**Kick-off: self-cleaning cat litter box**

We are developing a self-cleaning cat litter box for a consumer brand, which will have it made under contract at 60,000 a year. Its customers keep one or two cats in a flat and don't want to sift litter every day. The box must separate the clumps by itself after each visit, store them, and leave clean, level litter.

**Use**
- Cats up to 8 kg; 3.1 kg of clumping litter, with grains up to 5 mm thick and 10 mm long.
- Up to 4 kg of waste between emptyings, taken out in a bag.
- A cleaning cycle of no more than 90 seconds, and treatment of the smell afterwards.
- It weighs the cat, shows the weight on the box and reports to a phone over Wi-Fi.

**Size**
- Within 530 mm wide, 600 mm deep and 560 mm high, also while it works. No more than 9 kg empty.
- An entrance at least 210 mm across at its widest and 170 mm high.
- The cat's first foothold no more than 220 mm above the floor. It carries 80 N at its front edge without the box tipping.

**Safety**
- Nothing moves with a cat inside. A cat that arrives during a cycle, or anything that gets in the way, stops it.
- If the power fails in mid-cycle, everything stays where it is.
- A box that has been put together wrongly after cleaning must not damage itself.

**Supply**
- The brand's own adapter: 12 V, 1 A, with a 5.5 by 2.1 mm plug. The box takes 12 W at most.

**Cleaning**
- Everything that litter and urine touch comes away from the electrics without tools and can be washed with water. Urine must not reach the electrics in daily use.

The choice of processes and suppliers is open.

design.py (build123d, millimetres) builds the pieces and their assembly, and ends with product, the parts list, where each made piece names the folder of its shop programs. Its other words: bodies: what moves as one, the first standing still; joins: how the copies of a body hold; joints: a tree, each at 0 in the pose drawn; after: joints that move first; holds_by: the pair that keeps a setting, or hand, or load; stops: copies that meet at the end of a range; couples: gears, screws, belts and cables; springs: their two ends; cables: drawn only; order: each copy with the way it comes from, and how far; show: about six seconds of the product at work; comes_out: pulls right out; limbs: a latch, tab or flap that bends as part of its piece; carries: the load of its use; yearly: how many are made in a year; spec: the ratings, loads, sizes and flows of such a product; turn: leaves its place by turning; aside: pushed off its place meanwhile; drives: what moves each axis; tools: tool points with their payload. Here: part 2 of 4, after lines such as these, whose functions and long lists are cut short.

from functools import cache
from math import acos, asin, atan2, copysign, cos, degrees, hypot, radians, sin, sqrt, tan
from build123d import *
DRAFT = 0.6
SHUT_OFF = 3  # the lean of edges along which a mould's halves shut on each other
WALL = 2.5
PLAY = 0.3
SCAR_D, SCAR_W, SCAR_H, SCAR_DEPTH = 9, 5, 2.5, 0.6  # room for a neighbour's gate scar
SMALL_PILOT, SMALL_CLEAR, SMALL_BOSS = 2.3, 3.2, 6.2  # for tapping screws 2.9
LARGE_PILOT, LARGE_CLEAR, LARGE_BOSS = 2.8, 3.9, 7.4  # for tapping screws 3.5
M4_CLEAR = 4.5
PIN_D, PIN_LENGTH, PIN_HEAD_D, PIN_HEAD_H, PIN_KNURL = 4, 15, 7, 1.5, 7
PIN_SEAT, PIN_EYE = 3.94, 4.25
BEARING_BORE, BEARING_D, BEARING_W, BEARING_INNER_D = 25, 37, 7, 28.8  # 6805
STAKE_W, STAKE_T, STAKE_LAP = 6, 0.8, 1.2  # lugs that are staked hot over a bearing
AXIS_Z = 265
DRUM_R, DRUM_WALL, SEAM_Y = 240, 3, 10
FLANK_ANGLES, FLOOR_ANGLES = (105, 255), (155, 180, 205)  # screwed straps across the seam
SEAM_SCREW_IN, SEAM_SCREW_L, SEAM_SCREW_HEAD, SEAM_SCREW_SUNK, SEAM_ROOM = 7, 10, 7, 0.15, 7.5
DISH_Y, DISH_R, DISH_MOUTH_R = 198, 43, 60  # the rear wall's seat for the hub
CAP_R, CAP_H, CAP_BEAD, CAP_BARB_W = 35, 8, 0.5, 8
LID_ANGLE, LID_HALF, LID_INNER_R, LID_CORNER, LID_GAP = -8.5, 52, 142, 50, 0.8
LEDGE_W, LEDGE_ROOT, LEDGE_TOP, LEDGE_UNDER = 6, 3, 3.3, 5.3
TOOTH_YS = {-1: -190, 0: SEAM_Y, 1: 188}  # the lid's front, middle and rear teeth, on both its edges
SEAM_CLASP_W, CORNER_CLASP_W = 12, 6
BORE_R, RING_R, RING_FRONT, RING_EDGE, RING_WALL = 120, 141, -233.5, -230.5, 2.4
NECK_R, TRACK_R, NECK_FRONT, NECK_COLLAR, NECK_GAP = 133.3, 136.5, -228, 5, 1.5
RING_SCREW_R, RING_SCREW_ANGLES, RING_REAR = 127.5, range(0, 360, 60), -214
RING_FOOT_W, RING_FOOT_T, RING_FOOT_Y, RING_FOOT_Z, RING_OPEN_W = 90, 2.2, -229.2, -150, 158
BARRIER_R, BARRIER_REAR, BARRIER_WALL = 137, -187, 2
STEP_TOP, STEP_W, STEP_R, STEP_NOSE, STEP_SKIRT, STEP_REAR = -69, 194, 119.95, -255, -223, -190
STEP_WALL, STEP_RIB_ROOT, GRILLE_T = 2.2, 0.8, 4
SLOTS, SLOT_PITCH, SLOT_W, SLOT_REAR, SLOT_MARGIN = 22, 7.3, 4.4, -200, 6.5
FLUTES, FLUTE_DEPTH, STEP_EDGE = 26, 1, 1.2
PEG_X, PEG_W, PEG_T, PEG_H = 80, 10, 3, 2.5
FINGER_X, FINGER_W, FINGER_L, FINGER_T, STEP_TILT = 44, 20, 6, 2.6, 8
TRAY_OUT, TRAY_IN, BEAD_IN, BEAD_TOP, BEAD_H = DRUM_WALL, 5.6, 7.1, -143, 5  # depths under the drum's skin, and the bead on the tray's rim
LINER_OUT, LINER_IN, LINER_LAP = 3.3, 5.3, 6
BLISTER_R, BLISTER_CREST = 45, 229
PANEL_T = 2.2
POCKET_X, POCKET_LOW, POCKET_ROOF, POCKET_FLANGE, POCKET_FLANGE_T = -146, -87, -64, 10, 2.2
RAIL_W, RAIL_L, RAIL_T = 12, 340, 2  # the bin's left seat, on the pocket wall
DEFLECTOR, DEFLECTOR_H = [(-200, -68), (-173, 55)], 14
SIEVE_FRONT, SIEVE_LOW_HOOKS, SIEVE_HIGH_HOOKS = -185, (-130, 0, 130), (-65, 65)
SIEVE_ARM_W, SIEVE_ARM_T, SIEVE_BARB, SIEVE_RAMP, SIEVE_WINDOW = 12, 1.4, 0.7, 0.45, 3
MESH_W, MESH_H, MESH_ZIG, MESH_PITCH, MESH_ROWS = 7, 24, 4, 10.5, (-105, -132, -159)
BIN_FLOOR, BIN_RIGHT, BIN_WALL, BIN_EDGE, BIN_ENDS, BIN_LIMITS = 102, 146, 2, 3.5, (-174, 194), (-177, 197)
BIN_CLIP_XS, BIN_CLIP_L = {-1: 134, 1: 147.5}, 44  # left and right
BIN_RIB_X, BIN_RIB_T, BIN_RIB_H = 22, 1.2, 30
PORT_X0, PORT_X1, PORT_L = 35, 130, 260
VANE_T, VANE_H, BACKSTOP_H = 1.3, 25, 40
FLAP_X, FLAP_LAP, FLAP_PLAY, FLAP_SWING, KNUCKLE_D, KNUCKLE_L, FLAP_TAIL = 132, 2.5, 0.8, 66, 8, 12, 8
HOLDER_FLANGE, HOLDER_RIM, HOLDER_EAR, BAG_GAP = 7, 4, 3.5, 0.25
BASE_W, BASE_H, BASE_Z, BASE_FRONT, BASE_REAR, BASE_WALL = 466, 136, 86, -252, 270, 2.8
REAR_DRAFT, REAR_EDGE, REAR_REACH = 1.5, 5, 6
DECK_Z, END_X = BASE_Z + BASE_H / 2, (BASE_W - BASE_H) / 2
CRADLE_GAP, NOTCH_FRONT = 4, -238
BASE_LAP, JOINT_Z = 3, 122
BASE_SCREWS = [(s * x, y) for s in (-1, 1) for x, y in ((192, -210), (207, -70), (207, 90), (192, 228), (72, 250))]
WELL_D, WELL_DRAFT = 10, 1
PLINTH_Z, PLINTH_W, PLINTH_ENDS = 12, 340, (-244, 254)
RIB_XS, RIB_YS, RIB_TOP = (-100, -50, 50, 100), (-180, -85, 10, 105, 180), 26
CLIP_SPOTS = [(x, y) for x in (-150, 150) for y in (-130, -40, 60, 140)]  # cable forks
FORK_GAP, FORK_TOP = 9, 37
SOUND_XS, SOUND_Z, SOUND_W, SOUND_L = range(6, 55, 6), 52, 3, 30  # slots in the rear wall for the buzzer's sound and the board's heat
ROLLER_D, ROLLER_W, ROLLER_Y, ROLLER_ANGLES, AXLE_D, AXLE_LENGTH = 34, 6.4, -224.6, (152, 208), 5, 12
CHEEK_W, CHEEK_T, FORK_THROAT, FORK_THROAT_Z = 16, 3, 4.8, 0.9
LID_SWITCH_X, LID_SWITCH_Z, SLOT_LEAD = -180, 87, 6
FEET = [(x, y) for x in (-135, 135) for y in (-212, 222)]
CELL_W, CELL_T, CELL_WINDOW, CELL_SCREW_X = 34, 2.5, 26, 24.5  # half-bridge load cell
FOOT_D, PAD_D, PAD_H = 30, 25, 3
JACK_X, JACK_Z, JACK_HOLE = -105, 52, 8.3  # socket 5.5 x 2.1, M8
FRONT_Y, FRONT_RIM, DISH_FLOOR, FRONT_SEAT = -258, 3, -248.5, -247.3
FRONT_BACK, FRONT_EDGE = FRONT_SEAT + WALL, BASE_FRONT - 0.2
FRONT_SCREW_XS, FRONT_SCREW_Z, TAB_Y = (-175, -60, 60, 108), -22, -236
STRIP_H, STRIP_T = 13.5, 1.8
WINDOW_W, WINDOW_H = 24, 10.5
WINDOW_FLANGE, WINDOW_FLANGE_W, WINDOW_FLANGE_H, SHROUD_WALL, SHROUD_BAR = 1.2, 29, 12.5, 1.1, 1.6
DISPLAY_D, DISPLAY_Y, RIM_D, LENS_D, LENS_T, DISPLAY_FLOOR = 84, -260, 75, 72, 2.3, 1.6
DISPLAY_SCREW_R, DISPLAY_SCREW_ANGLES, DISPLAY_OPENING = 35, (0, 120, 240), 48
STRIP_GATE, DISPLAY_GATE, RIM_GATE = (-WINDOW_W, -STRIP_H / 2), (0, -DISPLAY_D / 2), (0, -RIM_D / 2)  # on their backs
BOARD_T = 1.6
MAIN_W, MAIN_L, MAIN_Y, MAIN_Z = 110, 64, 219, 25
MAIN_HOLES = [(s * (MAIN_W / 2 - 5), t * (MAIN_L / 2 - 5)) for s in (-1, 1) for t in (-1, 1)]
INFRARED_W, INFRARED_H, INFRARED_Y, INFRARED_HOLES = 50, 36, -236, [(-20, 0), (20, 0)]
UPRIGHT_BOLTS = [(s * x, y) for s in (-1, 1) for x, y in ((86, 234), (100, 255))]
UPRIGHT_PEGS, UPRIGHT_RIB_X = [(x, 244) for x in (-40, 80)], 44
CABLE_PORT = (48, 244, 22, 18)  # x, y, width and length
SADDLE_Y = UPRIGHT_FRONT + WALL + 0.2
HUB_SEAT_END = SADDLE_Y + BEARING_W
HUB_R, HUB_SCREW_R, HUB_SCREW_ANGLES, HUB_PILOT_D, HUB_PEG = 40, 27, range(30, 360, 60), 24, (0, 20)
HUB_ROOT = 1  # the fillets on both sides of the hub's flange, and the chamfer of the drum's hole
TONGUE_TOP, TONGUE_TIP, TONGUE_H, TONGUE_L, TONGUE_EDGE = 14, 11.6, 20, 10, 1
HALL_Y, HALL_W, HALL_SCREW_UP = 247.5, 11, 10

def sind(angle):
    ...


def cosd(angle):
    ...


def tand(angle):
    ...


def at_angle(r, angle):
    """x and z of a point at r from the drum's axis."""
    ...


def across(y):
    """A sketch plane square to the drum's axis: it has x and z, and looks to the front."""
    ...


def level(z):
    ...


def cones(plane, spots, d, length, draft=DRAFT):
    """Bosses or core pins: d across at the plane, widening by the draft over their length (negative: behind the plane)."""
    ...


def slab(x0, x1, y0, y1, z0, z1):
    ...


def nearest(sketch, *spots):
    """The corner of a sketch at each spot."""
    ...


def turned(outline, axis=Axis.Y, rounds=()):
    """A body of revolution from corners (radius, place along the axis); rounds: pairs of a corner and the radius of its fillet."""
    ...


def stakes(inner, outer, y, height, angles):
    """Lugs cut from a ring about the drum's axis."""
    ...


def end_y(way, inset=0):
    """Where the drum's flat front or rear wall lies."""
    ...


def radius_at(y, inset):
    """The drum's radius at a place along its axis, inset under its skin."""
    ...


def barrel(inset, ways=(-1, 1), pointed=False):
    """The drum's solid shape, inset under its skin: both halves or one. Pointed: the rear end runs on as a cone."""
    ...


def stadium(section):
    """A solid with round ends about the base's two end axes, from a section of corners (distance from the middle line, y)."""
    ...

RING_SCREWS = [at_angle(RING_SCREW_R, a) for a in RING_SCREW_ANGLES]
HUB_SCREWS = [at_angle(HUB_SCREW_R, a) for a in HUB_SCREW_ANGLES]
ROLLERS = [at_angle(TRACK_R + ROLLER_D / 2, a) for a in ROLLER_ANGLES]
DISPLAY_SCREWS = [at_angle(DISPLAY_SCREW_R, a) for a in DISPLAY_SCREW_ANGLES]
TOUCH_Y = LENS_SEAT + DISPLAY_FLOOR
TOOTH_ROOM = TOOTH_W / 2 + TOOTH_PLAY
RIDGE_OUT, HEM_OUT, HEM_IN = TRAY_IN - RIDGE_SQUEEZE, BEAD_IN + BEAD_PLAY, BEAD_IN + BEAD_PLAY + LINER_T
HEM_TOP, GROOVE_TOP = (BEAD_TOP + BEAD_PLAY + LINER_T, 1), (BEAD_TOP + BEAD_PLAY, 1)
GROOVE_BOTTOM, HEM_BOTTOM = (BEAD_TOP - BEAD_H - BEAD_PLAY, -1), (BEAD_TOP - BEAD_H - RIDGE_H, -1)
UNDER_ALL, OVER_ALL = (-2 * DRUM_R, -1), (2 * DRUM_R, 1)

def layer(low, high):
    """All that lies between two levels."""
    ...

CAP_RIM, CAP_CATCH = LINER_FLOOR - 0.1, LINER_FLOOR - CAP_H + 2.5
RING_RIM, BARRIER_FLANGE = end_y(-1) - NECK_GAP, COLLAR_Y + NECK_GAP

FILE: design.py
PEG_Y, PEG_Z = RING_REAR - PLAY - PEG_T / 2, -sqrt(BORE_R**2 - PEG_X**2)
NOTCH_Y = PEG_Y - PEG_T / 2 - PLAY


def ring_gap():
    """The ring's rim is open underneath, where the rollers reach the neck"""
    with BuildPart() as gap:
        with BuildSketch(across(RING_FOOT_Y)):
            with Locations((0, -RING_R)):
                Rectangle(RING_OPEN_W, RING_R)
        extrude(amount=RING_FOOT_Y - RING_REAR, taper=-SHUT_OFF)
        add(cones(across(RING_FOOT_Y), [(0, 0)], 2 * NECK_R, RING_FOOT_Y - RING_REAR, 0), mode=Mode.SUBTRACT)
    return gap.part


def peg_notches():
    """In the rear edge of the ring's sleeve, for the step's pegs"""
    with BuildPart() as notches:
        with BuildSketch(across(NOTCH_Y)):
            with Locations(*[(s * PEG_X, PEG_Z) for s in (-1, 1)]):
                Rectangle(PEG_W + 2 * PLAY, 2 * PEG_W)
        extrude(amount=-PEG_T - 1, taper=-SHUT_OFF)
    return notches.part


@cache
def make_entrance_ring():
    """The silver ring. It is captive on the drum's neck and lifts off with it, but stands still: its foot drops into a slot of the base."""
    inner_face = RING_FRONT + RING_WALL
    clip = turned([(BORE_R + 1, BARRIER_FLANGE), (BORE_R + 1, RING_FRONT + 1.5), (NECK_R, RING_FRONT + 2), (NECK_R, BARRIER_FLANGE)])
    with BuildPart() as ring:
        with BuildSketch() as section:
            Polygon((BORE_R, RING_REAR), (BORE_R + 0.2, RING_FRONT), (BORE_R + 5, RING_FRONT), (RING_R - 0.1, RING_EDGE - 0.8), (RING_R + 0.03, RING_RIM),
                    (RING_R - RING_WALL, RING_RIM), (RING_R - RING_WALL - 0.1, RING_FOOT_Y), (BORE_R + 5, inner_face),
                    (BORE_R + RING_WALL + 0.2, inner_face), (BORE_R + RING_WALL, RING_REAR), align=None)
            fillet(section.vertices().group_by(Axis.Y)[0].sort_by(Axis.X)[0], 2.5)
            fillet(section.vertices().group_by(Axis.X)[-2], 2)
            fillet(nearest(section, (RING_R - RING_WALL, RING_FOOT_Y), (BORE_R + RING_WALL, inner_face)), RING_WALL / 2)
        revolve(axis=Axis.Y)
        add(ring_gap(), mode=Mode.SUBTRACT)
        with BuildSketch(across(RING_FOOT_Y)) as foot:
            with Locations((0, RING_FOOT_Z)):
                Rectangle(RING_FOOT_W, RING_R / 2, align=(Align.CENTER, Align.MIN))
            chamfer(foot.vertices().group_by(Axis.Y)[0], 4)
            Circle(RING_R - RING_WALL - 0.5, mode=Mode.SUBTRACT)
        extrude(amount=RING_FOOT_T)
        with BuildSketch(across(RING_REAR - 1)):  # ribs from the sleeve to the bosses
            with PolarLocations((BORE_R + RING_SCREW_R) / 2, len(RING_SCREWS), start_angle=90):
                Rectangle(4.5, 1.2)
        add(extrude(amount=20, taper=-DRAFT, mode=Mode.PRIVATE) & clip)
        add([boss & clip for boss in cones(across(BARRIER_FLANGE), RING_SCREWS, SMALL_BOSS - 0.4, 30)])
        add(cones(across(BARRIER_FLANGE), RING_SCREWS, SMALL_PILOT, 24, -0.5), mode=Mode.SUBTRACT)
        add(peg_notches(), mode=Mode.SUBTRACT)
    return ring.part


FINGER_R = STEP_R - STEP_WALL - 0.15


def step_fingers():
    """Two fingers that reach over the rear edge of the step's bowl and keep it down; their mouths flare so that it can be tilted in"""
    root, tip = STEP_REAR + 0.5, STEP_REAR - FINGER_L
    with BuildPart() as fingers:
        add(turned([(BORE_R + 1, BARRIER_REAR), (FINGER_R - FINGER_T, BARRIER_REAR), (FINGER_R - FINGER_T + 0.1, tip),
                    (FINGER_R - (root - tip) * tand(STEP_TILT), tip), (FINGER_R, root), (BORE_R + 1, root)]))
        with BuildSketch(across(BARRIER_REAR)):
            with Locations(*[(s * FINGER_X, -BORE_R) for s in (-1, 1)]):
                Rectangle(FINGER_W, BORE_R)
        extrude(amount=2 * FINGER_L, taper=1, mode=Mode.INTERSECT)
    return fingers.part


@cache
def make_urine_barrier():
    """The dark sleeve behind the ring. Its flange stands behind the liner's collar, which keeps both on the drum."""
    flange, t = BARRIER_FLANGE, BARRIER_WALL
    with BuildPart() as barrier:
        with BuildSketch():
            Polygon((BORE_R + 0.28, RING_REAR), (BORE_R + t + 0.2, RING_REAR), (BORE_R + t + 0.3, flange), (BARRIER_R, flange), (BARRIER_R, flange + t),
                    (BORE_R + t + 0.2, flange + t), (BORE_R + t, BARRIER_REAR), (BORE_R, BARRIER_REAR), align=None)
        revolve(axis=Axis.Y)
        add(step_fingers())
        add(cones(across(flange), RING_SCREWS, SMALL_CLEAR, -t, 0), mode=Mode.SUBTRACT)
    return barrier.part


STEP_SPHERE_Y = STEP_SKIRT + (STEP_R**2 - STEP_TOP**2 - (STEP_SKIRT - STEP_NOSE) ** 2) / (2 * (STEP_SKIRT - STEP_NOSE))
STEP_SPHERE_R = hypot(STEP_R, STEP_SPHERE_Y - STEP_SKIRT)


def step_bowl(inset, rear):
    """The step's round underside: a cylinder in the entrance and a ball in front of it."""
    radius, r = STEP_SPHERE_R - inset, STEP_R - inset - (0.35 if inset else 0)
    knee = (r, STEP_SPHERE_Y - sqrt(radius**2 - r**2))
    with BuildPart() as bowl:
        with BuildSketch() as section:
            with BuildLine():
                Polyline((0, STEP_SPHERE_Y - radius), (0, rear), (r + (rear - knee[1]) * tand(DRAFT if inset else 0), rear), knee)
                RadiusArc(knee, (0, STEP_SPHERE_Y - radius), radius)
            make_face()
            if inset:
                fillet(nearest(section, knee), 1.5 * STEP_WALL)
        revolve(axis=Axis.Y)
    return bowl.part


@cache
def step_room():
    """The hollow under the step's grille, open to the drum so that litter runs back."""
    rear = STEP_REAR + 30
    with BuildPart() as room:
        with BuildSketch(across(STEP_NOSE)):
            Polygon((-STEP_R, -STEP_R), (STEP_R, -STEP_R), (STEP_R, STEP_TOP - GRILLE_T - 0.35), (-STEP_R, STEP_TOP - GRILLE_T - 0.35), align=None)
        extrude(amount=STEP_NOSE - rear, taper=-DRAFT)
        add(step_bowl(STEP_WALL, rear), mode=Mode.INTERSECT)
        fillet(room.faces().sort_by(Axis.Z)[-1].edges().sort_by(Axis.Y)[:-1], STEP_WALL / 2)
        with BuildSketch(across(STEP_REAR)):  # two ribs under the grille's bars
            with Locations(*[(s * 4 * SLOT_PITCH, -STEP_R) for s in (-1, 1)]):
                Rectangle(1.2, STEP_R)
        extrude(amount=STEP_REAR - STEP_NOSE, taper=-DRAFT, mode=Mode.SUBTRACT)
        flanks = room.faces().filter_by(lambda face: abs(face.normal_at().X) > cosd(2 * DRAFT))
        fillet([root for flank in flanks for root in flank.edges().sort_by(Axis.Y)[:-1]], STEP_RIB_ROOT)
    return room.part


@cache
def make_step():
    """Lies in the entrance. Its rear edge is tucked under the barrier's fingers, and its nose is let down until two pegs drop into the ring."""
    plan_r = sqrt(STEP_SPHERE_R**2 - STEP_TOP**2) - SLOT_MARGIN
    with BuildPart() as step:
        with BuildSketch(level(STEP_TOP)) as tread:
            with Locations((0, STEP_REAR - 50)):
                RectangleRounded(STEP_W, 100, 9)
            with Locations((0, STEP_SPHERE_Y)):
                Circle(sqrt(STEP_SPHERE_R**2 - (STEP_TOP - STEP_EDGE - PLAY) ** 2), mode=Mode.INTERSECT)
            fillet(tread.vertices().group_by(Axis.Y)[0], 9)
        extrude(amount=-60, taper=DRAFT)
        fillet(step.faces().sort_by(Axis.Z)[-1].edges(), STEP_EDGE)
        add(step_bowl(0, STEP_REAR), mode=Mode.INTERSECT)
        with BuildSketch(level(STEP_TOP - GRILLE_T)):  # pegs
            with Locations(*[(s * PEG_X, PEG_Y) for s in (-1, 1)]):
                Rectangle(PEG_W, PEG_T + 0.3)
        add(extrude(amount=-30, taper=DRAFT, mode=Mode.PRIVATE) & cones(across(STEP_REAR), [(0, 0)], 2 * (STEP_R + PEG_H), 40, 0)[0])
        add(step_room(), mode=Mode.SUBTRACT)
        # slots through the tread; the bars between them run on as ribs over its rear band and its wings
        for count, rear, depth in ((FLUTES, STEP_REAR + 1, FLUTE_DEPTH), (SLOTS, SLOT_REAR, GRILLE_T + 0.6)):
            with BuildSketch(level(STEP_TOP)):
                for k in range(count):
                    x = (k - (count - 1) / 2) * SLOT_PITCH
                    front = STEP_SPHERE_Y - sqrt(plan_r**2 - x**2)
                    with Locations((x, (front + rear) / 2)):
                        Rectangle(SLOT_W, rear - front)
            extrude(amount=-depth, taper=1, mode=Mode.SUBTRACT)
    return step.part


def wheel(d, width, bore):
    """A moulded wheel about z: hub, web and rim."""
    hub, rim, web = bore / 2 + 2, d / 2 - 2.2, 1.3
    side = [(bore / 2, width / 2 - PLAY), (bore / 2 + PLAY, width / 2), (hub, width / 2), (hub + 0.2, web), (rim - 0.2, web), (rim, width / 2),
            (d / 2 - 0.4, width / 2), (d / 2 - 0.03, width / 2 - 0.4)]
    return turned([*side, (d / 2, 0), *[(r, -z) for r, z in reversed(side)]], Axis.Z)


@cache
def make_pivot_pin():
    """Headed, with a knurled tip; the head's underside is at z = 0."""
    with BuildPart() as pin:
        with BuildSketch(Plane.XZ):
            Polygon((0, PIN_HEAD_H), (PIN_HEAD_D / 2 - PLAY, PIN_HEAD_H), (PIN_HEAD_D / 2, PIN_HEAD_H - PLAY), (PIN_HEAD_D / 2, 0), (PIN_D / 2, 0),
                    (PIN_D / 2, 0.6 - PIN_LENGTH), (PIN_D / 2 - PLAY, -PIN_LENGTH), (0, -PIN_LENGTH), align=None)
        revolve(axis=Axis.Z)
    return pin.part


def blisters(inset):
    """Swellings of the tray over the seam's straps. They run out toward the rear, so that the tray slides in over them."""
    r = BLISTER_R + inset - TRAY_OUT
    with BuildPart() as swelling:
        with BuildSketch():
            with Locations((0, DRUM_R / 2)):
                SlotCenterToCenter(DRUM_R, 2 * r, rotation=90)
            split(bisect_by=Plane.YZ)
        revolve(axis=Axis.Y)
    return [Rot(0, a, 0) * Pos(0, SEAM_Y - SEAM_SCREW_IN, BLISTER_CREST + BLISTER_R) * Rot(0, -90, 0) * swelling.part for a in FLOOR_ANGLES]


@cache
def make_floor_tray():
    """A soft bowl in one piece. The bead on its rim lies in the liner's hem all round, so only its middle sags when it is overhead"""
    with BuildPart() as room:
        add(barrel(TRAY_IN))
        add(layer((BEAD_TOP - BEAD_H, -1), OVER_ALL) - barrel(BEAD_IN), mode=Mode.SUBTRACT)
        add(blisters(TRAY_IN), mode=Mode.SUBTRACT)
    with BuildPart() as tray:
        add(barrel(TRAY_OUT))
        add([layer((BEAD_TOP, 1), OVER_ALL), *blisters(TRAY_OUT)], mode=Mode.SUBTRACT)
        add(room.part, mode=Mode.SUBTRACT)
    return tray.part


def hem_room():
    """The liner's hem with some play."""
    return layer((HEM_BOTTOM[0] - PLAY, -1), (HEM_TOP[0] + PLAY, 1)) - barrel(HEM_IN + PLAY)


POCKET_KNEE = (POCKET_X, POCKET_X / tand(POCKET_ROOF))
POCKET_FACE, POCKET_FACE_TOP = POCKET_X + PANEL_T, POCKET_KNEE[1] + 1.4
POCKET_REAR = end_y(1, LINER_IN) - SCAR_DEPTH


@cache
def make_pocket_wall():
    """Shuts off the pocket that keeps the clean litter while the drum is upside down"""
    far, up = at_angle(DRUM_R + 5, POCKET_ROOF), at_angle(PANEL_T, POCKET_ROOF + 90)
    flange = POCKET_LOW + POCKET_FLANGE_T
    with BuildPart() as wall:
        with BuildSketch(across(0)):
            Polygon((POCKET_FACE, POCKET_LOW), (POCKET_FACE, POCKET_FACE_TOP), (far[0] + up[0], far[1] + up[1]), far, POCKET_KNEE, (POCKET_X, flange),
                    (POCKET_X - POCKET_FLANGE, flange - 0.2), (POCKET_X - POCKET_FLANGE, POCKET_LOW + 0.2), align=None)
        extrude(amount=DRUM_R, both=True)
        add(barrel(LINER_IN + PLAY), mode=Mode.INTERSECT)
        split(bisect_by=across(POCKET_REAR))  # a flat that leaves room for the gate's scar
        # a leg beside the sieve, which is short enough to pass the barrier
        add((slab(POCKET_X, POCKET_FACE, -DRUM_R, SIEVE_FRONT + 6, -DRUM_R, POCKET_LOW + 1) & barrel(TRAY_IN + 0.2)) - hem_room())
        with BuildSketch(Plane.YZ.offset(POCKET_FACE)):  # a deflector that steers the clumps from the drum's front onto the bin's ramp
            SlotArc(Edge.make_line(*DEFLECTOR), VANE_T + 0.3)
        extrude(amount=DEFLECTOR_H, taper=DRAFT)
        with BuildSketch(Plane.YZ.offset(POCKET_X)):  # a rail between the bin's vanes, on which its left edge stands
            with Locations((SEAM_Y, POCKET_FACE_TOP + 2 * PLAY)):
                Rectangle(RAIL_L, RAIL_T, align=(Align.CENTER, Align.MAX))
        extrude(amount=RAIL_W, taper=DRAFT)
        with BuildSketch(Plane.YZ.offset(POCKET_X)):  # windows for the sieve's upper hooks
            with Locations(*[(y, flange + SIEVE_WINDOW / 2) for y in SIEVE_HIGH_HOOKS]):
                Rectangle(SIEVE_ARM_W + 2 * PLAY, SIEVE_WINDOW)
        extrude(amount=PANEL_T, mode=Mode.SUBTRACT)
    return wall.part


def mesh_slots():
    """Middles (y, z) of the sieve's slots: all that leave a border to its curved edge."""
    spots = [(k * MESH_PITCH, z) for z in MESH_ROWS for k in range(-16, 20)]
    return [(y, z) for y, z in spots if all(radius_at(y + s * (MESH_W + MESH_ZIG) / 2, HEM_IN + 4) > hypot(POCKET_FACE, z - MESH_H / 2) for s in (-1, 1))]


SIEVE_X = POCKET_FACE + 0.1
SIEVE_CATCH = POCKET_X - POCKET_FLANGE - 0.05
SIEVE_CREST = SIEVE_CATCH - SIEVE_RAMP
# The hooks: place along the drum, height of the face that lies on the flange, and the side to which the barb points
SIEVE_HOOKS = [*[(y, POCKET_LOW - 0.1, 1) for y in SIEVE_LOW_HOOKS], *[(y, POCKET_LOW + POCKET_FLANGE_T + 0.1, -1) for y in SIEVE_HIGH_HOOKS]]


@cache
def make_sieve():
    """Zigzag slots let the grains into the pocket; five hooks snap over the pocket wall's flange, and a pull ramps them off."""
    zigzag = [(MESH_ZIG / 2 * (-1) ** k, MESH_H * (k / 3 - 0.5)) for k in range(4)]
    hook = [(SIEVE_X, 0), (SIEVE_CATCH, 0.13), (SIEVE_CREST, 0.3 + SIEVE_BARB), (SIEVE_CREST - 0.4, 0.3 + SIEVE_BARB), (SIEVE_CATCH - 3, -0.3),
            (SIEVE_CATCH - 3, 0.2 - SIEVE_ARM_T), (SIEVE_X, -SIEVE_ARM_T)]
    with BuildPart() as hooks:
        for y, z, side in SIEVE_HOOKS:
            with BuildSketch(across(y)):
                Polygon(*[(x, z + side * up) for x, up in hook[::side]], align=None)
            extrude(amount=SIEVE_ARM_W, both=True)
        with BuildSketch(Plane.YZ.offset(SIEVE_X)):
            with Locations(*[(y, z) for y, z, side in SIEVE_HOOKS]):
                Rectangle(SIEVE_ARM_W, 2 * SIEVE_WINDOW)
        extrude(amount=-2 * POCKET_FLANGE, taper=SHUT_OFF, mode=Mode.INTERSECT)
    with BuildPart() as sieve:
        add(slab(SIEVE_X, SIEVE_X + PANEL_T, SIEVE_FRONT, DRUM_R, -DRUM_R, POCKET_LOW + 14))
        add(barrel(TRAY_IN + 0.2), mode=Mode.INTERSECT)
        add(hem_room(), mode=Mode.SUBTRACT)
        with BuildSketch(Plane.YZ.offset(SIEVE_X)):
            with Locations(*mesh_slots()):
                Polygon(*[(y + MESH_W / 2, z) for y, z in zigzag], *[(y - MESH_W / 2, z) for y, z in reversed(zigzag)], align=None)
            with Locations(*[(y, z + side * SIEVE_WINDOW / 2) for y, z, side in SIEVE_HOOKS]):
                Rectangle(SIEVE_ARM_W, SIEVE_WINDOW)
        extrude(amount=PANEL_T, mode=Mode.SUBTRACT)
        add(hooks.part)
    return sieve.part


PORT_X, PORT_W = (PORT_X0 + PORT_X1) / 2, PORT_X1 - PORT_X0
BIN_INSIDE = BIN_FLOOR + BIN_WALL
BIN_KNEE = Vector(POCKET_FACE, 0, POCKET_FACE_TOP).rotate(Axis.Y, -LID_ANGLE)
BIN_LEFT, RAMP_FOOT, RAMP_END = BIN_KNEE.X - 1, BIN_KNEE.Z + 0.9, PORT_X0 - HOLDER_FLANGE - 3
HOLDER_END = PORT_L / 2 + HOLDER_FLANGE
HOLDER_UNDER = BIN_INSIDE + 0.1
HOLDER_SEAT = HOLDER_UNDER + BIN_WALL
HOLDER_RIGHT = FLAP_X + FLAP_TAIL + 2
FLAP_Z, FLAP_END = HOLDER_SEAT + KNUCKLE_D / 2 + PLAY, PORT_L / 2 + FLAP_LAP
FLAP_TIP = at_angle(FLAP_TAIL, 90 - FLAP_SWING + degrees(asin((FLAP_Z - HOLDER_SEAT) / FLAP_TAIL)))
BIN_HOOK_W, BIN_HOOK_H, BIN_BARB, BIN_WINDOW, THUMB_H = 15, 12, 0.7, 3, 9
BIN_CATCH, HOOK_FACE = HOLDER_UNDER + BIN_HOOK_H, HOLDER_END + 3.15
SPIGOT = BIN_WALL + BAG_GAP


def bin_trough(inset):
    """The prism over the bin's underside: from the pocket wall a ramp, the flat round the port, and the two sloping sides."""
    side, left, right = LEDGE_W + 0.6 + inset, BIN_LEFT + inset, BIN_RIGHT - inset

    def on_side(x, foot=None):
        """The point of a sloping side at x; or where a wall meets it that rises from a foot at x with the shut-off's lean."""
        z = (abs(x) * cosd(LID_HALF) + side) / sind(LID_HALF)
        return (x, z) if foot is None else on_side(x + copysign((z - foot) / (1 / tand(SHUT_OFF) - 1 / tand(LID_HALF)), x))

    with BuildPart() as trough:
        with BuildSketch(across(0)):
            feet = (left, RAMP_FOOT + inset), (RAMP_END, BIN_FLOOR + inset), (right, BIN_FLOOR + inset)
            Polygon(on_side(-2 * DRUM_R), on_side(*feet[0]), *feet, on_side(*feet[-1]), on_side(2 * DRUM_R), align=None)
        extrude(amount=1.5 * DRUM_R, both=True)
    return trough.part


def port_scoop():
    """Under the bin, two vanes steer the clumps to the port, and a back-stop keeps them from rolling past it."""
    half, stop_x = PORT_L / 2 + SPIGOT + 1.5, PORT_X1 + SPIGOT + 1.5
    with BuildPart() as scoop:
        with BuildSketch(level(BIN_FLOOR - VANE_H)):
            for s, end in zip((-1, 1), BIN_ENDS):
                SlotArc(Edge.make_line((BIN_LEFT + 2, end), (PORT_X0, SEAM_Y + s * half)), VANE_T)
                SlotArc(Edge.make_line((PORT_X0, SEAM_Y + s * half), (stop_x, SEAM_Y + s * half)), VANE_T)
        for face in scoop.pending_faces[:]:
            extrude(face, amount=VANE_H + 1, dir=(0, 0, 1), taper=-DRAFT)
        with BuildSketch(level(BIN_FLOOR - BACKSTOP_H)):
            with Locations((stop_x, SEAM_Y)):
                Rectangle(VANE_T + 0.2, 2 * half + 3)
        extrude(amount=BACKSTOP_H + 1, taper=-DRAFT)
        add(bin_trough(BIN_WALL / 4), mode=Mode.SUBTRACT)
    return scoop.part


def hook_room(s, reach):
    """From the bin's floor up, the room of the front (-1) or rear (1) hook and of the window before it, to a reach behind the hook's face.
    It narrows by the shut-off's lean"""
    root = SEAM_Y + s * HOOK_FACE
    with BuildPart() as room:
        with BuildSketch(level(BIN_FLOOR)):
            with Locations((PORT_X, root)):
                Rectangle(BIN_HOOK_W, 2 * BIN_WINDOW)
        extrude(amount=BIN_CATCH + THUMB_H - BIN_FLOOR, taper=SHUT_OFF)
        split(bisect_by=across(root + s * reach), keep=Keep.TOP if s > 0 else Keep.BOTTOM)
    return room.part


@cache
def make_waste_bin():
    """A trough under the lid. With the drum upside down the clumps slide down its underside into the port; on the way back they slide
    on to its far side, out of the flap's way. Of its 12 litres, waste can fill about 6 before it hinders the flap"""
    with BuildPart() as walls:
        with BuildSketch(level(RAMP_FOOT)):
            with Locations(*[(0, y) for y in BIN_ENDS]):
                Rectangle(2 * DRUM_R, 3.6)
        extrude(amount=118, taper=DRAFT)
        with BuildSketch(level(BIN_INSIDE + BIN_RIB_H)):  # a rib from wall to wall keeps the port's edge up against the bag holder
            with Locations((BIN_RIB_X, SEAM_Y)):
                Rectangle(BIN_RIB_T, BIN_ENDS[1] - BIN_ENDS[0])
        extrude(amount=-BIN_RIB_H - BIN_WALL, taper=-DRAFT)
        add(bin_trough(BIN_WALL / 2), mode=Mode.INTERSECT)
    with BuildPart() as bin_:
        add(bin_trough(0))
        add(bin_trough(BIN_WALL), mode=Mode.SUBTRACT)
        add(walls.part)
        add(barrel(BIN_EDGE), mode=Mode.INTERSECT)
        add(slab(-DRUM_R, DRUM_R, *BIN_LIMITS, 0, DRUM_R), mode=Mode.INTERSECT)
        add(port_scoop())
        with BuildSketch(level(BIN_INSIDE)):  # the port, which takes the bag holder's spigot
            with Locations((PORT_X, SEAM_Y)):
                RectangleRounded(PORT_W + 2 * SPIGOT, PORT_L + 2 * SPIGOT, 2 + SPIGOT)
        extrude(amount=-BIN_WALL, mode=Mode.SUBTRACT)
        for s in (-1, 1):  # hooks over the bag holder's ribs; a thumb on the tab or a firm pull on the holder lets them go
            root, catch = SEAM_Y + s * HOOK_FACE, BIN_CATCH
            with BuildSketch(Plane.YZ.offset(PORT_X)):
                Polygon(*[(root + s * y, z) for y, z in ((0, BIN_INSIDE), (-0.13, catch), (-0.15 - BIN_BARB, catch + 0.4), (-0.15 - BIN_BARB, catch + 1),
                        (0.1, catch + 3.5), (0.2, catch + THUMB_H), (1.2, catch + THUMB_H), (1.5, BIN_INSIDE))][::s], align=None)
            hook = extrude(amount=BIN_HOOK_W / 2, both=True, mode=Mode.PRIVATE)
            add(hook_room(s, 0), mode=Mode.SUBTRACT)
            add(hook & hook_room(s, BIN_WALL))
        with BuildSketch(level(BIN_INSIDE)):  # notches for the lugs, the middle clasps and the latch bolt
            with Locations((-DRUM_R + 40, SEAM_Y)):
                Rectangle(100, 2 * (TOOTH_ROOM + SEAM_CLASP_W + BIN_WALL))
            with Locations((-DRUM_R + 40, SEAM_Y), (DRUM_R - 40, SEAM_Y)):
                Rectangle(70, 70)
        extrude(amount=70, mode=Mode.SUBTRACT)
        with BuildSketch(level(BIN_INSIDE)):  # the corners are clipped for the ledge's clasps and eyes
            with Locations(*[(s * (x + BIN_CLIP_L / 2), TOOTH_YS[way]) for s, x in BIN_CLIP_XS.items() for way in (-1, 1)]):
                Rectangle(BIN_CLIP_L, BIN_CLIP_L)
        extrude(amount=70, taper=-DRAFT, mode=Mode.SUBTRACT)
    return bin_.part


@cache
def make_bin_flap():
    """Pinned in the bag holder, on which it lies shut by its weight. Upside down it falls open until its tails meet the holder;
    on the way back it hangs plumb and sheds what lies on it before it starts to shut"""
    r = KNUCKLE_D / 2
    with BuildPart() as flap:
        with BuildSketch(level(HOLDER_SEAT)):
            with Locations(((PORT_X0 - FLAP_LAP + FLAP_X) / 2, SEAM_Y)):
                RectangleRounded(FLAP_X - PORT_X0 + FLAP_LAP, 2 * FLAP_END, 1)
        extrude(amount=BIN_WALL)
        for s in (-1, 1):
            end = across(SEAM_Y + s * FLAP_END)
            with BuildSketch(end):
                with Locations((FLAP_X, FLAP_Z)):
                    Circle(r)
                    Polygon((r, 0), FLAP_TIP, (FLAP_TIP[0] - 1.8, FLAP_TIP[1] + 1.8), (0, r - PLAY), (-r, 0), (-r - 0.1, -r), (0, -r), align=None)
            extrude(amount=s * KNUCKLE_L)
            add(cones(end, [(FLAP_X, FLAP_Z)], PIN_SEAT, s * KNUCKLE_L, 0), mode=Mode.SUBTRACT)
    return flap.part


@cache
def make_bag_holder():
    """The bag's mouth is pulled over it and tucked under its flange. It comes out with the bag and with the flap shut"""
    left, ear = PORT_X0 - HOLDER_FLANGE, FLAP_END + FLAP_PLAY
    middle, width = (left + HOLDER_RIGHT) / 2, HOLDER_RIGHT - left
    with BuildPart() as holder:
        with BuildSketch(level(HOLDER_UNDER)):  # flange with a low rim
            with Locations((middle, SEAM_Y)):
                RectangleRounded(width, 2 * HOLDER_END, 3)
        extrude(amount=BIN_WALL + HOLDER_RIM, taper=DRAFT)
        with BuildSketch(level(HOLDER_SEAT)):
            with Locations((middle, SEAM_Y)):
                RectangleRounded(width - 3.2, 2 * HOLDER_END - 3.2, 1.4)
        extrude(amount=HOLDER_RIM, taper=-DRAFT, mode=Mode.SUBTRACT)
        with BuildSketch(level(HOLDER_UNDER)):  # spigot
            with Locations((PORT_X, SEAM_Y)):
                RectangleRounded(PORT_W + 2 * BIN_WALL, PORT_L + 2 * BIN_WALL, 2 + BIN_WALL)
        extrude(amount=0.2 - BIN_WALL, taper=5)
        with BuildSketch(level(HOLDER_SEAT)):
            with Locations((PORT_X, SEAM_Y)):
                RectangleRounded(PORT_W, PORT_L, 2)
        extrude(amount=BIN_FLOOR - HOLDER_SEAT, taper=-1, mode=Mode.SUBTRACT)
        for s in (-1, 1):
            with BuildSketch(level(BIN_CATCH - 0.1)):  # three ribs for the bin's hook
                with Locations(*[(PORT_X + x, SEAM_Y + s * (HOLDER_END - 0.1)) for x in (-5, 0, 5)]):
                    Rectangle(1.4, 6)
            extrude(amount=HOLDER_UNDER - BIN_CATCH + 0.1, taper=-DRAFT)
            with BuildSketch(level(HOLDER_SEAT)):  # an ear for the flap's pin
                with Locations((FLAP_X, SEAM_Y + s * (ear + HOLDER_EAR / 2))):
                    Rectangle(KNUCKLE_D + 2, HOLDER_EAR)
            extrude(amount=KNUCKLE_D + 1, taper=DRAFT)
        add(cones(across(SEAM_Y - HOLDER_END), [(FLAP_X, FLAP_Z)], PIN_EYE, -2 * HOLDER_END, 0), mode=Mode.SUBTRACT)
    return holder.part


def tongue_outline(grow, top):
    """The hub's key, narrower below so that it drops into the coupling one way only."""
    flare = (TONGUE_TOP - TONGUE_TIP) / 2 / TONGUE_H
    right = [(TONGUE_TIP / 2 + grow, -TONGUE_H / 2 - grow), (TONGUE_TIP / 2 + grow + flare * (top + TONGUE_H / 2 + grow), top)]
    return Face(Wire.make_polygon([*right, *[(-x, z) for x, z in reversed(right)]]))


@cache
def make_hub(staked=True):
    """Screwed to the drum's rear wall; it carries the key that the drive turns, and the bearing, over which two lugs are staked"""
    pilot, flange, shoulder_r, seat_r = DISH_Y - DRUM_WALL, DISH_Y + DRUM_WALL, BEARING_INNER_D / 2 - 0.5, BEARING_BORE / 2 + 0.02
    with BuildPart() as hub:
        with BuildSketch() as section:  # pilot, flange, shoulder and bearing seat
            Polygon((0, pilot), (HUB_PILOT_D / 2, pilot), (HUB_PILOT_D / 2, DISH_Y), (HUB_R, DISH_Y), (HUB_R, flange), (shoulder_r + 0.2, flange),
                    (shoulder_r, SADDLE_Y), (seat_r, SADDLE_Y), (seat_r, HUB_SEAT_END - 0.5), (seat_r - PLAY, HUB_SEAT_END), (0, HUB_SEAT_END), align=None)
            fillet(nearest(section, (shoulder_r, flange), (HUB_PILOT_D / 2, DISH_Y)), HUB_ROOT)
        revolve(axis=Axis.Y)
        with BuildSketch(across(HUB_SEAT_END)):
            add(tongue_outline(0, TONGUE_H / 2))
        extrude(amount=-TONGUE_L, taper=DRAFT)
        chamfer(hub.faces().sort_by(Axis.Y)[-1].edges(), TONGUE_EDGE)
        with BuildSketch(across(flange)):
            with PolarLocations(19, len(HUB_SCREWS)):
                Rectangle(14, 2)
        extrude(amount=-8, taper=DRAFT)
        add(cones(across(flange + 9), HUB_SCREWS, LARGE_BOSS, 9))
        add(cones(across(DISH_Y), HUB_SCREWS, LARGE_PILOT, -11, -0.5), mode=Mode.SUBTRACT)
        add(cones(across(DISH_Y), [HUB_PEG], 4, DRUM_WALL, -1))
        root = seat_r - PLAY - STAKE_LAP
        tip, height = (BEARING_BORE / 2 + STAKE_LAP, STAKE_T) if staked else (root + STAKE_LAP, 2.5 * STAKE_T)
        add(stakes(root, tip, HUB_SEAT_END, height, (90, 270)))
        add(turned([(0, pilot), (10.2, pilot), (10, SADDLE_Y - 2), (9.3, SADDLE_Y), (9.2, HUB_SEAT_END - 3), (0, HUB_SEAT_END - 3)],
                   rounds=[((9.2, HUB_SEAT_END - 3), DRUM_WALL / 2)]), mode=Mode.SUBTRACT)
        with BuildSketch(across(HUB_SEAT_END - 3)):
            add(tongue_outline(-3.3, TONGUE_H / 2 - 3.3))
        extrude(amount=-TONGUE_L, taper=DRAFT, mode=Mode.SUBTRACT)
    return hub.part


@cache
def make_hub_cap():
    """Snaps over the hub's screws inside the drum."""
    top, r = CAP_RIM - CAP_H - 0.2, CAP_R + CAP_BEAD + 0.1
    with BuildPart() as cap:
        with BuildSketch() as section:
            Polygon((0, top), (r - 0.05, top), (r, CAP_CATCH + 0.1), (CAP_R + 0.05, CAP_CATCH + 0.15), (CAP_R + 0.07, CAP_CATCH + 0.8), (r, CAP_CATCH + 2.8),
                    (r + 0.1, CAP_RIM), (r + 2, CAP_RIM), (r + 1.8, top - 2), (0, top - 2), align=None)
            fillet(section.vertices().group_by(Axis.Y)[0].sort_by(Axis.X)[-1], 2)
        revolve(axis=Axis.Y)
    return cap.part

# ---------------------------------------------------------------- base


@cache
def hull(inset, way, front=BASE_FRONT):
    """The base's solid shape above (1) or below (-1) its parting line, inset under its skin."""
    back = Plane((0, BASE_REAR - inset, BASE_Z), z_dir=(0, cosd(REAR_DRAFT), way * sind(REAR_DRAFT)))
    with BuildPart() as body:
        with BuildSketch(across(front)):
            with Locations((0, BASE_Z)):
                SlotOverall(BASE_W - 2 * inset, BASE_H - 2 * inset)
        extrude(amount=front - BASE_REAR - 5)
        split(bisect_by=level(BASE_Z), keep=Keep.TOP if way > 0 else Keep.BOTTOM)
        split(bisect_by=back, keep=Keep.BOTTOM)
        fillet([e for e in body.faces().sort_by(Axis.Y)[-1].edges() if abs(e.center().Z - BASE_Z) > 1], REAR_EDGE - inset)
    return body.part


@cache
def cradle(grow):
    """The room that the drum turns in and its ring stands in, grown by a wall."""
    r, front = RING_R + CRADLE_GAP + grow, NOTCH_FRONT - grow
    with BuildPart() as notch:
        with BuildSketch() as section:
            Polygon((0, front - r * tand(2)), (r, front), (r, end_y(-1) + 10), (0, end_y(-1) + 10), align=None)
            fillet(section.vertices().group_by(Axis.X)[-1].sort_by(Axis.Y)[0], 3 + grow)
        revolve(axis=Axis.Y)
    return Pos(0, 0, AXIS_Z) * (barrel(-CRADLE_GAP - grow, pointed=True) + notch.part.rotate(Axis.Y, -90))


def rim_band(outer, inner, height, draft):
    """A strip that stands on the parting line, along both sides and the rear."""
    with BuildPart() as band:
        for inset, mode, taper in ((outer, Mode.ADD, draft), (inner, Mode.SUBTRACT, -draft)):
            with BuildSketch(level(BASE_Z)):
                with Locations((0, BASE_REAR - inset)):
                    RectangleRounded(BASE_W - 2 * inset, 600, max(REAR_EDGE - inset, 1), align=(Align.CENTER, Align.MAX))
            extrude(amount=height, taper=taper, mode=mode)
        split(bisect_by=across(BASE_FRONT + 10), keep=Keep.BOTTOM)
    return band.part


def roller_forks(grow=0):
    """The blocks that the wells part into two cheeks each"""
    with BuildPart() as forks:
        with BuildSketch(level(AXIS_Z + ROLLERS[0][1] - AXLE_D)):
            with Locations(*[(x, ROLLER_Y) for x, z in ROLLERS]):
                Rectangle(CHEEK_W, ROLLER_W + 2 * (PLAY + CHEEK_T + grow))
        extrude(amount=ROLLER_D, taper=-SHUT_OFF)
    return forks.part


def roller_windows(width):
    with BuildPart() as windows:
        for x, z in ROLLERS:
            with BuildSketch(level(AXIS_Z + z - ROLLER_D / 2)):
                with Locations((x, ROLLER_Y)):
                    Rectangle(ROLLER_D + 3, width)
            extrude(amount=ROLLER_D + 13, taper=-0.5)
    return windows.part


def window_sills():
    """Behind each roller the cradle's wall is cut back to a blunt edge"""
    r = radius_at(ROLLER_Y + ROLLER_W / 2 + BASE_WALL / 2, -CRADLE_GAP)
    return roller_windows(2 * ROLLER_W) & cones(across(ROLLER_Y), [(0, AXIS_Z)], 2 * r, -2 * ROLLER_W, 0)[0]


def roller_wells():
    """The windows that the rollers stand up through, and the flared slots through whose throats their axles snap."""
    with BuildPart() as wells:
        for x, z in ROLLERS:
            with BuildSketch(across(ROLLER_Y)):
                with Locations((x, AXIS_Z + z)):
                    Circle(AXLE_D / 2 + 0.1)
                with Locations((x, AXIS_Z + z + FORK_THROAT_Z)):
                    Trapezoid(FORK_THROAT + 60 * tand(SHUT_OFF), 30, 90 + SHUT_OFF, align=(Align.CENTER, Align.MIN))
            extrude(amount=AXLE_LENGTH, both=True)
        add(roller_forks(2 * PLAY), mode=Mode.INTERSECT)
        add(roller_windows(ROLLER_W + 2 * PLAY))
    return wells.part


def foot_slot(grow):
    """The flared slot that the entrance ring's foot drops into, grown by a wall."""
    with BuildPart() as slot:
        with BuildSketch(level(AXIS_Z + RING_FOOT_Z - grow)):
            with Locations((0, RING_FOOT_Y - RING_FOOT_T / 2)):
                Rectangle(RING_FOOT_W + PLAY + 1.6 * grow, RING_FOOT_T + PLAY + 1.6 * grow)
        extrude(amount=15 + grow, taper=-SLOT_LEAD)
        with BuildSketch(level(AXIS_Z + RING_FOOT_Z)):  # room for the foot's gate scar
            with Locations((0, RING_FOOT_Y - RING_FOOT_T / 2)):
                Rectangle(12, RING_FOOT_T + PLAY)
        extrude(amount=-0.5)
    return slot.part


LID_SWITCH_SCREW = (LID_SWITCH_X, SEAM_Y - HALL_SCREW_UP)


@cache
def make_base_housing():
    skin = hull(BASE_WALL / 2, 1)
    below = slab(-BASE_W, BASE_W, BASE_FRONT, BASE_REAR, 0, BASE_Z)
    axles, cheek = AXIS_Z + ROLLERS[0][1], ROLLER_W / 2 + PLAY + CHEEK_T / 2
    with BuildPart() as inside:  # bosses for the bottom's screws, the rollers' forks and the seat of the lid's switch
        add(cones(level(JOINT_Z), BASE_SCREWS, LARGE_BOSS, 45))
        add([roller_forks(), foot_slot(WALL), *cones(level(LID_SWITCH_Z), [LID_SWITCH_SCREW], SMALL_BOSS, 20)])
        with BuildSketch(level(LID_SWITCH_Z - 1)):
            with Locations((LID_SWITCH_X - HALL_W / 2 - PLAY - 0.7, SEAM_Y - 4)):
                Rectangle(1.4, 16)
        extrude(amount=25, taper=-DRAFT)
        add(skin, mode=Mode.INTERSECT)
    with BuildPart() as horns:  # the forks' rear cheeks stand up into the gap under the drum
        with BuildSketch(level(axles + AXLE_D / 2)):
            with Locations(*[(x, ROLLER_Y + cheek) for x, z in ROLLERS]):
                Rectangle(CHEEK_W - 0.5, CHEEK_T - 0.2)
        extrude(amount=-25, taper=-DRAFT)
        add(cradle(BASE_WALL / 2), mode=Mode.INTERSECT)
        add(Pos(0, 0, AXIS_Z) * barrel(-CRADLE_GAP / 2), mode=Mode.SUBTRACT)
    with BuildPart() as housing:
        add(hull(0, 1))
        add(hull(BASE_WALL, 1), mode=Mode.SUBTRACT)
        add(cradle(BASE_WALL) & (skin + below))
        add(inside.part)
        add([cradle(0), window_sills()], mode=Mode.SUBTRACT)
        add(horns.part)
        add([roller_wells(), foot_slot(0), rim_band(BASE_WALL / 2 - 0.25, BASE_WALL + 1, BASE_LAP + PLAY, 1)], mode=Mode.SUBTRACT)
        add(cones(level(LID_SWITCH_Z), [LID_SWITCH_SCREW], SMALL_PILOT, 9, -0.5), mode=Mode.SUBTRACT)
        for x, y in BASE_SCREWS:
            add(cones(level(JOINT_Z), [(x, y)], LARGE_PILOT, BASE_Z + sqrt((BASE_H / 2) ** 2 - max(abs(x) - END_X, 0) ** 2) - JOINT_Z - 3.6, -0.5),
                mode=Mode.SUBTRACT)
        # the upright's bolts, pegs and cables
        add(cones(level(DECK_Z), UPRIGHT_BOLTS, M4_CLEAR, -BASE_WALL, 0), mode=Mode.SUBTRACT)
        add(cones(level(DECK_Z), UPRIGHT_PEGS, 4.3, -BASE_WALL, 0), mode=Mode.SUBTRACT)
        with BuildSketch(level(DECK_Z)):
            with Locations(CABLE_PORT[:2]):
                RectangleRounded(*CABLE_PORT[2:], 4)
        extrude(amount=-BASE_WALL, mode=Mode.SUBTRACT)
    return housing.part


def plinth(inset):
    """The shallow belly that makes room for the cradle and takes the load cells."""
    with BuildPart() as belly:
        with BuildSketch(level(PLINTH_Z + inset)):
            with Locations((0, sum(PLINTH_ENDS) / 2)):
                RectangleRounded(PLINTH_W - 1.6 * inset, PLINTH_ENDS[1] - PLINTH_ENDS[0] - 1.6 * inset, 12 - 0.8 * inset)
        extrude(amount=BASE_Z - BASE_H / 2 - PLINTH_Z + 2, taper=-12)
    return belly.part


def tub(inset, front=BASE_FRONT):
    return hull(inset, -1, front) + plinth(inset)


def screw_wells(grow):
    """The deep wells that the base's screws are driven through."""
    return cones(level(JOINT_Z - WALL + grow), BASE_SCREWS, WELL_D + 1.8 * grow, -JOINT_Z, WELL_DRAFT)


def sound_slots(length):
    """The sound slots as prisms, from just inside the rear wall outwards."""
    with BuildPart() as slots:
        with BuildSketch(across(BASE_REAR - REAR_REACH)):
            with Locations(*[(x, SOUND_Z) for x in SOUND_XS]):
                SlotOverall(SOUND_L, SOUND_W, rotation=90)
        extrude(amount=-length)
    return slots.part


CELL_SCREWS = [(x + s * CELL_SCREW_X, y) for x, y in FEET for s in (-1, 1)]
MAIN_SCREWS = [(x, MAIN_Y + y) for x, y in MAIN_HOLES]
CELL_TOP = PLINTH_Z + CELL_T


@cache
def make_base_bottom():
    floor = PLINTH_Z + BASE_WALL - 0.5
    with BuildPart() as ribs:
        with BuildSketch(level(RIB_TOP)):
            with Locations(*[(x, (RIB_YS[-1] + PLINTH_ENDS[0]) / 2 + 8) for x in RIB_XS]):
                Rectangle(1.4, RIB_YS[-1] - PLINTH_ENDS[0] - 16)
            with Locations(*[(0, y) for y in RIB_YS]):
                Rectangle(PLINTH_W + 20, 1.4)
        extrude(amount=floor - RIB_TOP, taper=-DRAFT)
        add(cradle(BASE_WALL + 0.8), mode=Mode.SUBTRACT)
    with BuildPart() as inside:
        add(ribs.part)
        add(screw_wells(WALL))
        add(cones(level(MAIN_Z), MAIN_SCREWS, SMALL_BOSS, floor - MAIN_Z))
        add(cones(level(PLINTH_Z + 12), CELL_SCREWS, SMALL_BOSS, floor - PLINTH_Z - 12))
        with BuildSketch(level(CELL_TOP + BASE_WALL)):
            with Locations(*FEET):
                RectangleRounded(CELL_W + 5, CELL_W + 5, 4)
        extrude(amount=floor - CELL_TOP - BASE_WALL, taper=-2)
        with BuildSketch(level(FORK_TOP)):
            with Locations(*[(x + s * (FORK_GAP / 2 + 0.8), y) for x, y in CLIP_SPOTS for s in (-1, 1)]):
                Rectangle(1.5, 8)
        extrude(amount=floor - FORK_TOP, taper=-DRAFT)
        tab_top = BASE_Z + FRONT_SCREW_Z + 6
        with BuildSketch(level(tab_top)):  # tabs for the front's screws, with two cheeks each
            with Locations(*[(x, TAB_Y + 1) for x in FRONT_SCREW_XS]):
                Rectangle(16, 1.8)
            with Locations(*[(x + s * 7.3, TAB_Y + 3.1) for x in FRONT_SCREW_XS for s in (-1, 1)]):
                Rectangle(1.4, 6)
        extrude(amount=floor - tab_top, taper=-DRAFT)
        with BuildSketch(across(TAB_Y - 2)):
            with Locations(*[(x, BASE_Z + FRONT_SCREW_Z) for x in FRONT_SCREW_XS]):
                Circle(LARGE_CLEAR / 2)
                Trapezoid(LARGE_CLEAR + 16 * tand(2), 8, 92, align=(Align.CENTER, Align.MIN))
        extrude(amount=-5, mode=Mode.SUBTRACT)
        add(tub(BASE_WALL / 2) + slab(-BASE_W, BASE_W, BASE_FRONT, BASE_REAR, BASE_Z, DECK_Z), mode=Mode.INTERSECT)
    with BuildPart() as bottom:
        add(tub(0))
        add(tub(BASE_WALL), mode=Mode.SUBTRACT)
        add([inside.part, rim_band(BASE_WALL / 2 - 0.1, BASE_WALL - 0.1, BASE_LAP, 1)])
        add(screw_wells(0), mode=Mode.SUBTRACT)
        add(cones(level(JOINT_Z), BASE_SCREWS, LARGE_CLEAR, -WALL, 0), mode=Mode.SUBTRACT)
        add(cones(level(MAIN_Z), MAIN_SCREWS, SMALL_PILOT, -10, -0.5), mode=Mode.SUBTRACT)
        add(cones(level(PLINTH_Z), CELL_SCREWS, SMALL_PILOT, 9.5, -0.5), mode=Mode.SUBTRACT)
        for size, depth in ((CELL_W + 0.4, CELL_T), (CELL_WINDOW, CELL_T + BASE_WALL)):
            with BuildSketch(level(PLINTH_Z)):
                with Locations(*FEET):
                    RectangleRounded(size, size, 2)
            extrude(amount=depth, mode=Mode.SUBTRACT)
        add(sound_slots(REAR_REACH), mode=Mode.SUBTRACT)
        add(cones(across(BASE_REAR), [(JACK_X, JACK_Z)], JACK_HOLE, REAR_REACH, 0), mode=Mode.SUBTRACT)
    return bottom.part


@cache
def make_roller():
    """Pressed on the grooves of its axle, which lies in open forks under the drum's neck"""
    return wheel(ROLLER_D, ROLLER_W, AXLE_D - 0.06)


@cache
def make_cell_holder():
    """Keeps a load cell's frame in its pocket"""
    with BuildPart() as holder:
        with BuildSketch():
            RectangleRounded(2 * CELL_SCREW_X + 10, CELL_W + 2, 8)
            with GridLocations(2 * CELL_SCREW_X, 0, 2, 1):
                Circle(SMALL_CLEAR / 2, mode=Mode.SUBTRACT)
        extrude(amount=-WALL)
        with BuildSketch(level(-WALL)):  # collar that stops the foot under an overload
            Circle(CELL_WINDOW / 2 + 2)
        extrude(amount=-2.8, taper=2)
        add(cones(Plane.XY, [(0, 0)], CELL_WINDOW, -3 * WALL, -1), mode=Mode.SUBTRACT)
    return holder.part


FOOT_FLOOR = 3


@cache
def make_foot():
    """Screwed to the tongue of its load cell; it touches nothing else"""
    height = PLINTH_Z - PAD_H
    with BuildPart() as foot:
        with BuildSketch(Plane.XZ):
            Polygon((1.7, height), (5, height), (5.5, 3), (FOOT_D / 2 - 0.1, 3), (FOOT_D / 2, 0), (3.3, 0), (3.15, height - FOOT_FLOOR),
                    (1.7, height - FOOT_FLOOR), align=None)
        revolve(axis=Axis.Z)
    return foot.part


# ---------------------------------------------------------------- front; these pieces lie about the front's middle


def front_section():
    """Corners of the front's wall: the dish from the strip's groove out to the rim, the lip, and back along the inside."""
    r, groove, lip = BASE_H / 2, STRIP_H / 2 + 0.2, BASE_H / 2 - BASE_WALL - PLAY
    face = [(0, FRONT_SEAT), (groove, FRONT_SEAT), (groove, DISH_FLOOR), (r - FRONT_RIM, FRONT_Y), (r - 1.3, FRONT_Y + PLAY), (r - 0.3, FRONT_Y + 1.3),
            (r, FRONT_EDGE)]
    back = [(lip, FRONT_EDGE), (lip - 0.1, BASE_FRONT + 7), (lip - 1.5, BASE_FRONT + 7), (lip - 1.7, FRONT_Y + WALL + PLAY),
            (groove + 3, DISH_FLOOR + WALL - 0.4), (groove + 2, FRONT_BACK), (0, FRONT_BACK)]
    return face, back


def before_front():
    """All that lies in front of the middle of the dish's wall."""
    groove, rim = STRIP_H / 2 + 1, BASE_H / 2 - FRONT_RIM
    return stadium([(0, FRONT_SEAT + 1.6), (groove, FRONT_SEAT + 1.6), (groove + 1, DISH_FLOOR + 1), (rim, FRONT_Y + 1), (rim, FRONT_Y - 5), (0, FRONT_Y - 5)])


@cache
def make_front_panel():
    face, back = front_section()
    display = [(END_X, 0)]
    with BuildPart() as bosses:
        add(cones(across(TAB_Y), [(x, FRONT_SCREW_Z) for x in FRONT_SCREW_XS], LARGE_BOSS, 16))
        add(cones(across(INFRARED_Y), INFRARED_HOLES, SMALL_BOSS, 10))
        add(cones(across(FRONT_BACK), display, DISPLAY_D + 2 * WALL, 12, 1))
        add(before_front(), mode=Mode.SUBTRACT)
    with BuildPart() as panel:
        add(stadium(face + back))
        add(bosses.part)
        add(cones(across(FRONT_SEAT), display, DISPLAY_D + 0.4, 12, 1), mode=Mode.SUBTRACT)
        # the display's screws, the touch board's plug and posts
        add(cones(across(FRONT_SEAT), display, DISPLAY_OPENING, -WALL, 0), mode=Mode.SUBTRACT)
        add(cones(across(FRONT_SEAT), [(END_X + x, z) for x, z in DISPLAY_SCREWS], SMALL_CLEAR, -WALL, 0), mode=Mode.SUBTRACT)
        posts = [at_angle(DISPLAY_SCREW_R - 3, a + 60) for a in DISPLAY_SCREW_ANGLES]
        add(cones(across(TOUCH_Y + BOARD_T), [(END_X + x, z) for x, z in posts], 3, TOUCH_Y + BOARD_T - FRONT_SEAT, 2))
        add(cones(across(TAB_Y), [(x, FRONT_SCREW_Z) for x in FRONT_SCREW_XS], LARGE_PILOT, 12.5, -0.5), mode=Mode.SUBTRACT)
        add(cones(across(INFRARED_Y), INFRARED_HOLES, SMALL_PILOT, 9.5, -0.5), mode=Mode.SUBTRACT)
        with BuildSketch(across(FRONT_SEAT)):  # pockets for the gate scars of strip and display
            with Locations(STRIP_GATE, (END_X + DISPLAY_GATE[0], DISPLAY_GATE[1])):
                RectangleRounded(SCAR_W, SCAR_H, 0.5, align=(Align.CENTER, Align.MIN))
        extrude(amount=-SCAR_DEPTH, mode=Mode.SUBTRACT)
        with BuildSketch(across(FRONT_SEAT)):  # the panes' seat, with room for their gate scars, and the hole that locates the shroud
            RectangleRounded(WINDOW_FLANGE_W + 2 * SCAR_DEPTH, WINDOW_FLANGE_H + 0.4, 1.5)
        extrude(amount=-WINDOW_FLANGE, mode=Mode.SUBTRACT)
        with BuildSketch(across(FRONT_SEAT)):
            RectangleRounded(WINDOW_W + 0.1, WINDOW_H + 0.1, 2)
        extrude(amount=-WALL, mode=Mode.SUBTRACT)
    return panel.part


@cache
def make_trim_strip():
    with BuildPart() as strip:
        with BuildSketch(across(FRONT_SEAT)):
            SlotCenterToCenter(2 * END_X, STRIP_H)
            with Locations((END_X, 0)):
                Circle(DISPLAY_D / 2 + 0.2, mode=Mode.SUBTRACT)
            RectangleRounded(WINDOW_W + 0.3, WINDOW_H + 0.3, 2.1, mode=Mode.SUBTRACT)
        extrude(amount=STRIP_T)
        chamfer(strip.faces().sort_by(Axis.Y)[0].outer_wire().edges(), 0.5)
    return strip.part


WINDOW_BACK, WINDOW_PROUD = FRONT_SEAT + WINDOW_FLANGE, STRIP_T + 0.4


@cache
def make_sensor_window():
    """Half of the window: lamp and receiver have a pane each, clear to infrared light. The strip holds its flange."""
    with BuildPart() as pane:
        with BuildSketch(across(WINDOW_BACK)):
            RectangleRounded(WINDOW_FLANGE_W, WINDOW_FLANGE_H, 1.5)
        extrude(amount=WINDOW_FLANGE)
        with BuildSketch(across(FRONT_SEAT)):
            RectangleRounded(WINDOW_W, WINDOW_H, 2)
        extrude(amount=WINDOW_PROUD, taper=2)
        split(bisect_by=Plane.YZ.offset(SHROUD_BAR / 2 + 0.1))
    return pane.part


@cache
def make_sensor_shroud():
    """Two black tunnels from the infrared board to the panes. The wall between them runs on to the window's face,
    so that the receiver sees none of the lamp's light but what comes back from outside"""
    length, eye = INFRARED_Y - WINDOW_BACK, (WINDOW_W - SHROUD_BAR) / 2 - SHROUD_WALL
    with BuildPart() as shroud:
        with BuildSketch(across(INFRARED_Y)):
            RectangleRounded(WINDOW_W, WINDOW_H, 2)
        extrude(amount=length, taper=DRAFT)
        chamfer(shroud.faces().sort_by(Axis.Y)[0].edges(), PLAY)
        with BuildSketch(across(WINDOW_BACK)):
            Rectangle(SHROUD_BAR, WINDOW_H - 1)
        extrude(amount=WINDOW_FLANGE + WINDOW_PROUD, taper=DRAFT)
        with BuildSketch(across(INFRARED_Y)):
            with GridLocations(eye + SHROUD_BAR, 0, 2, 1):
                RectangleRounded(eye, WINDOW_H - 2 * SHROUD_WALL, 1)
        extrude(amount=length, taper=DRAFT, mode=Mode.SUBTRACT)
    return shroud.part
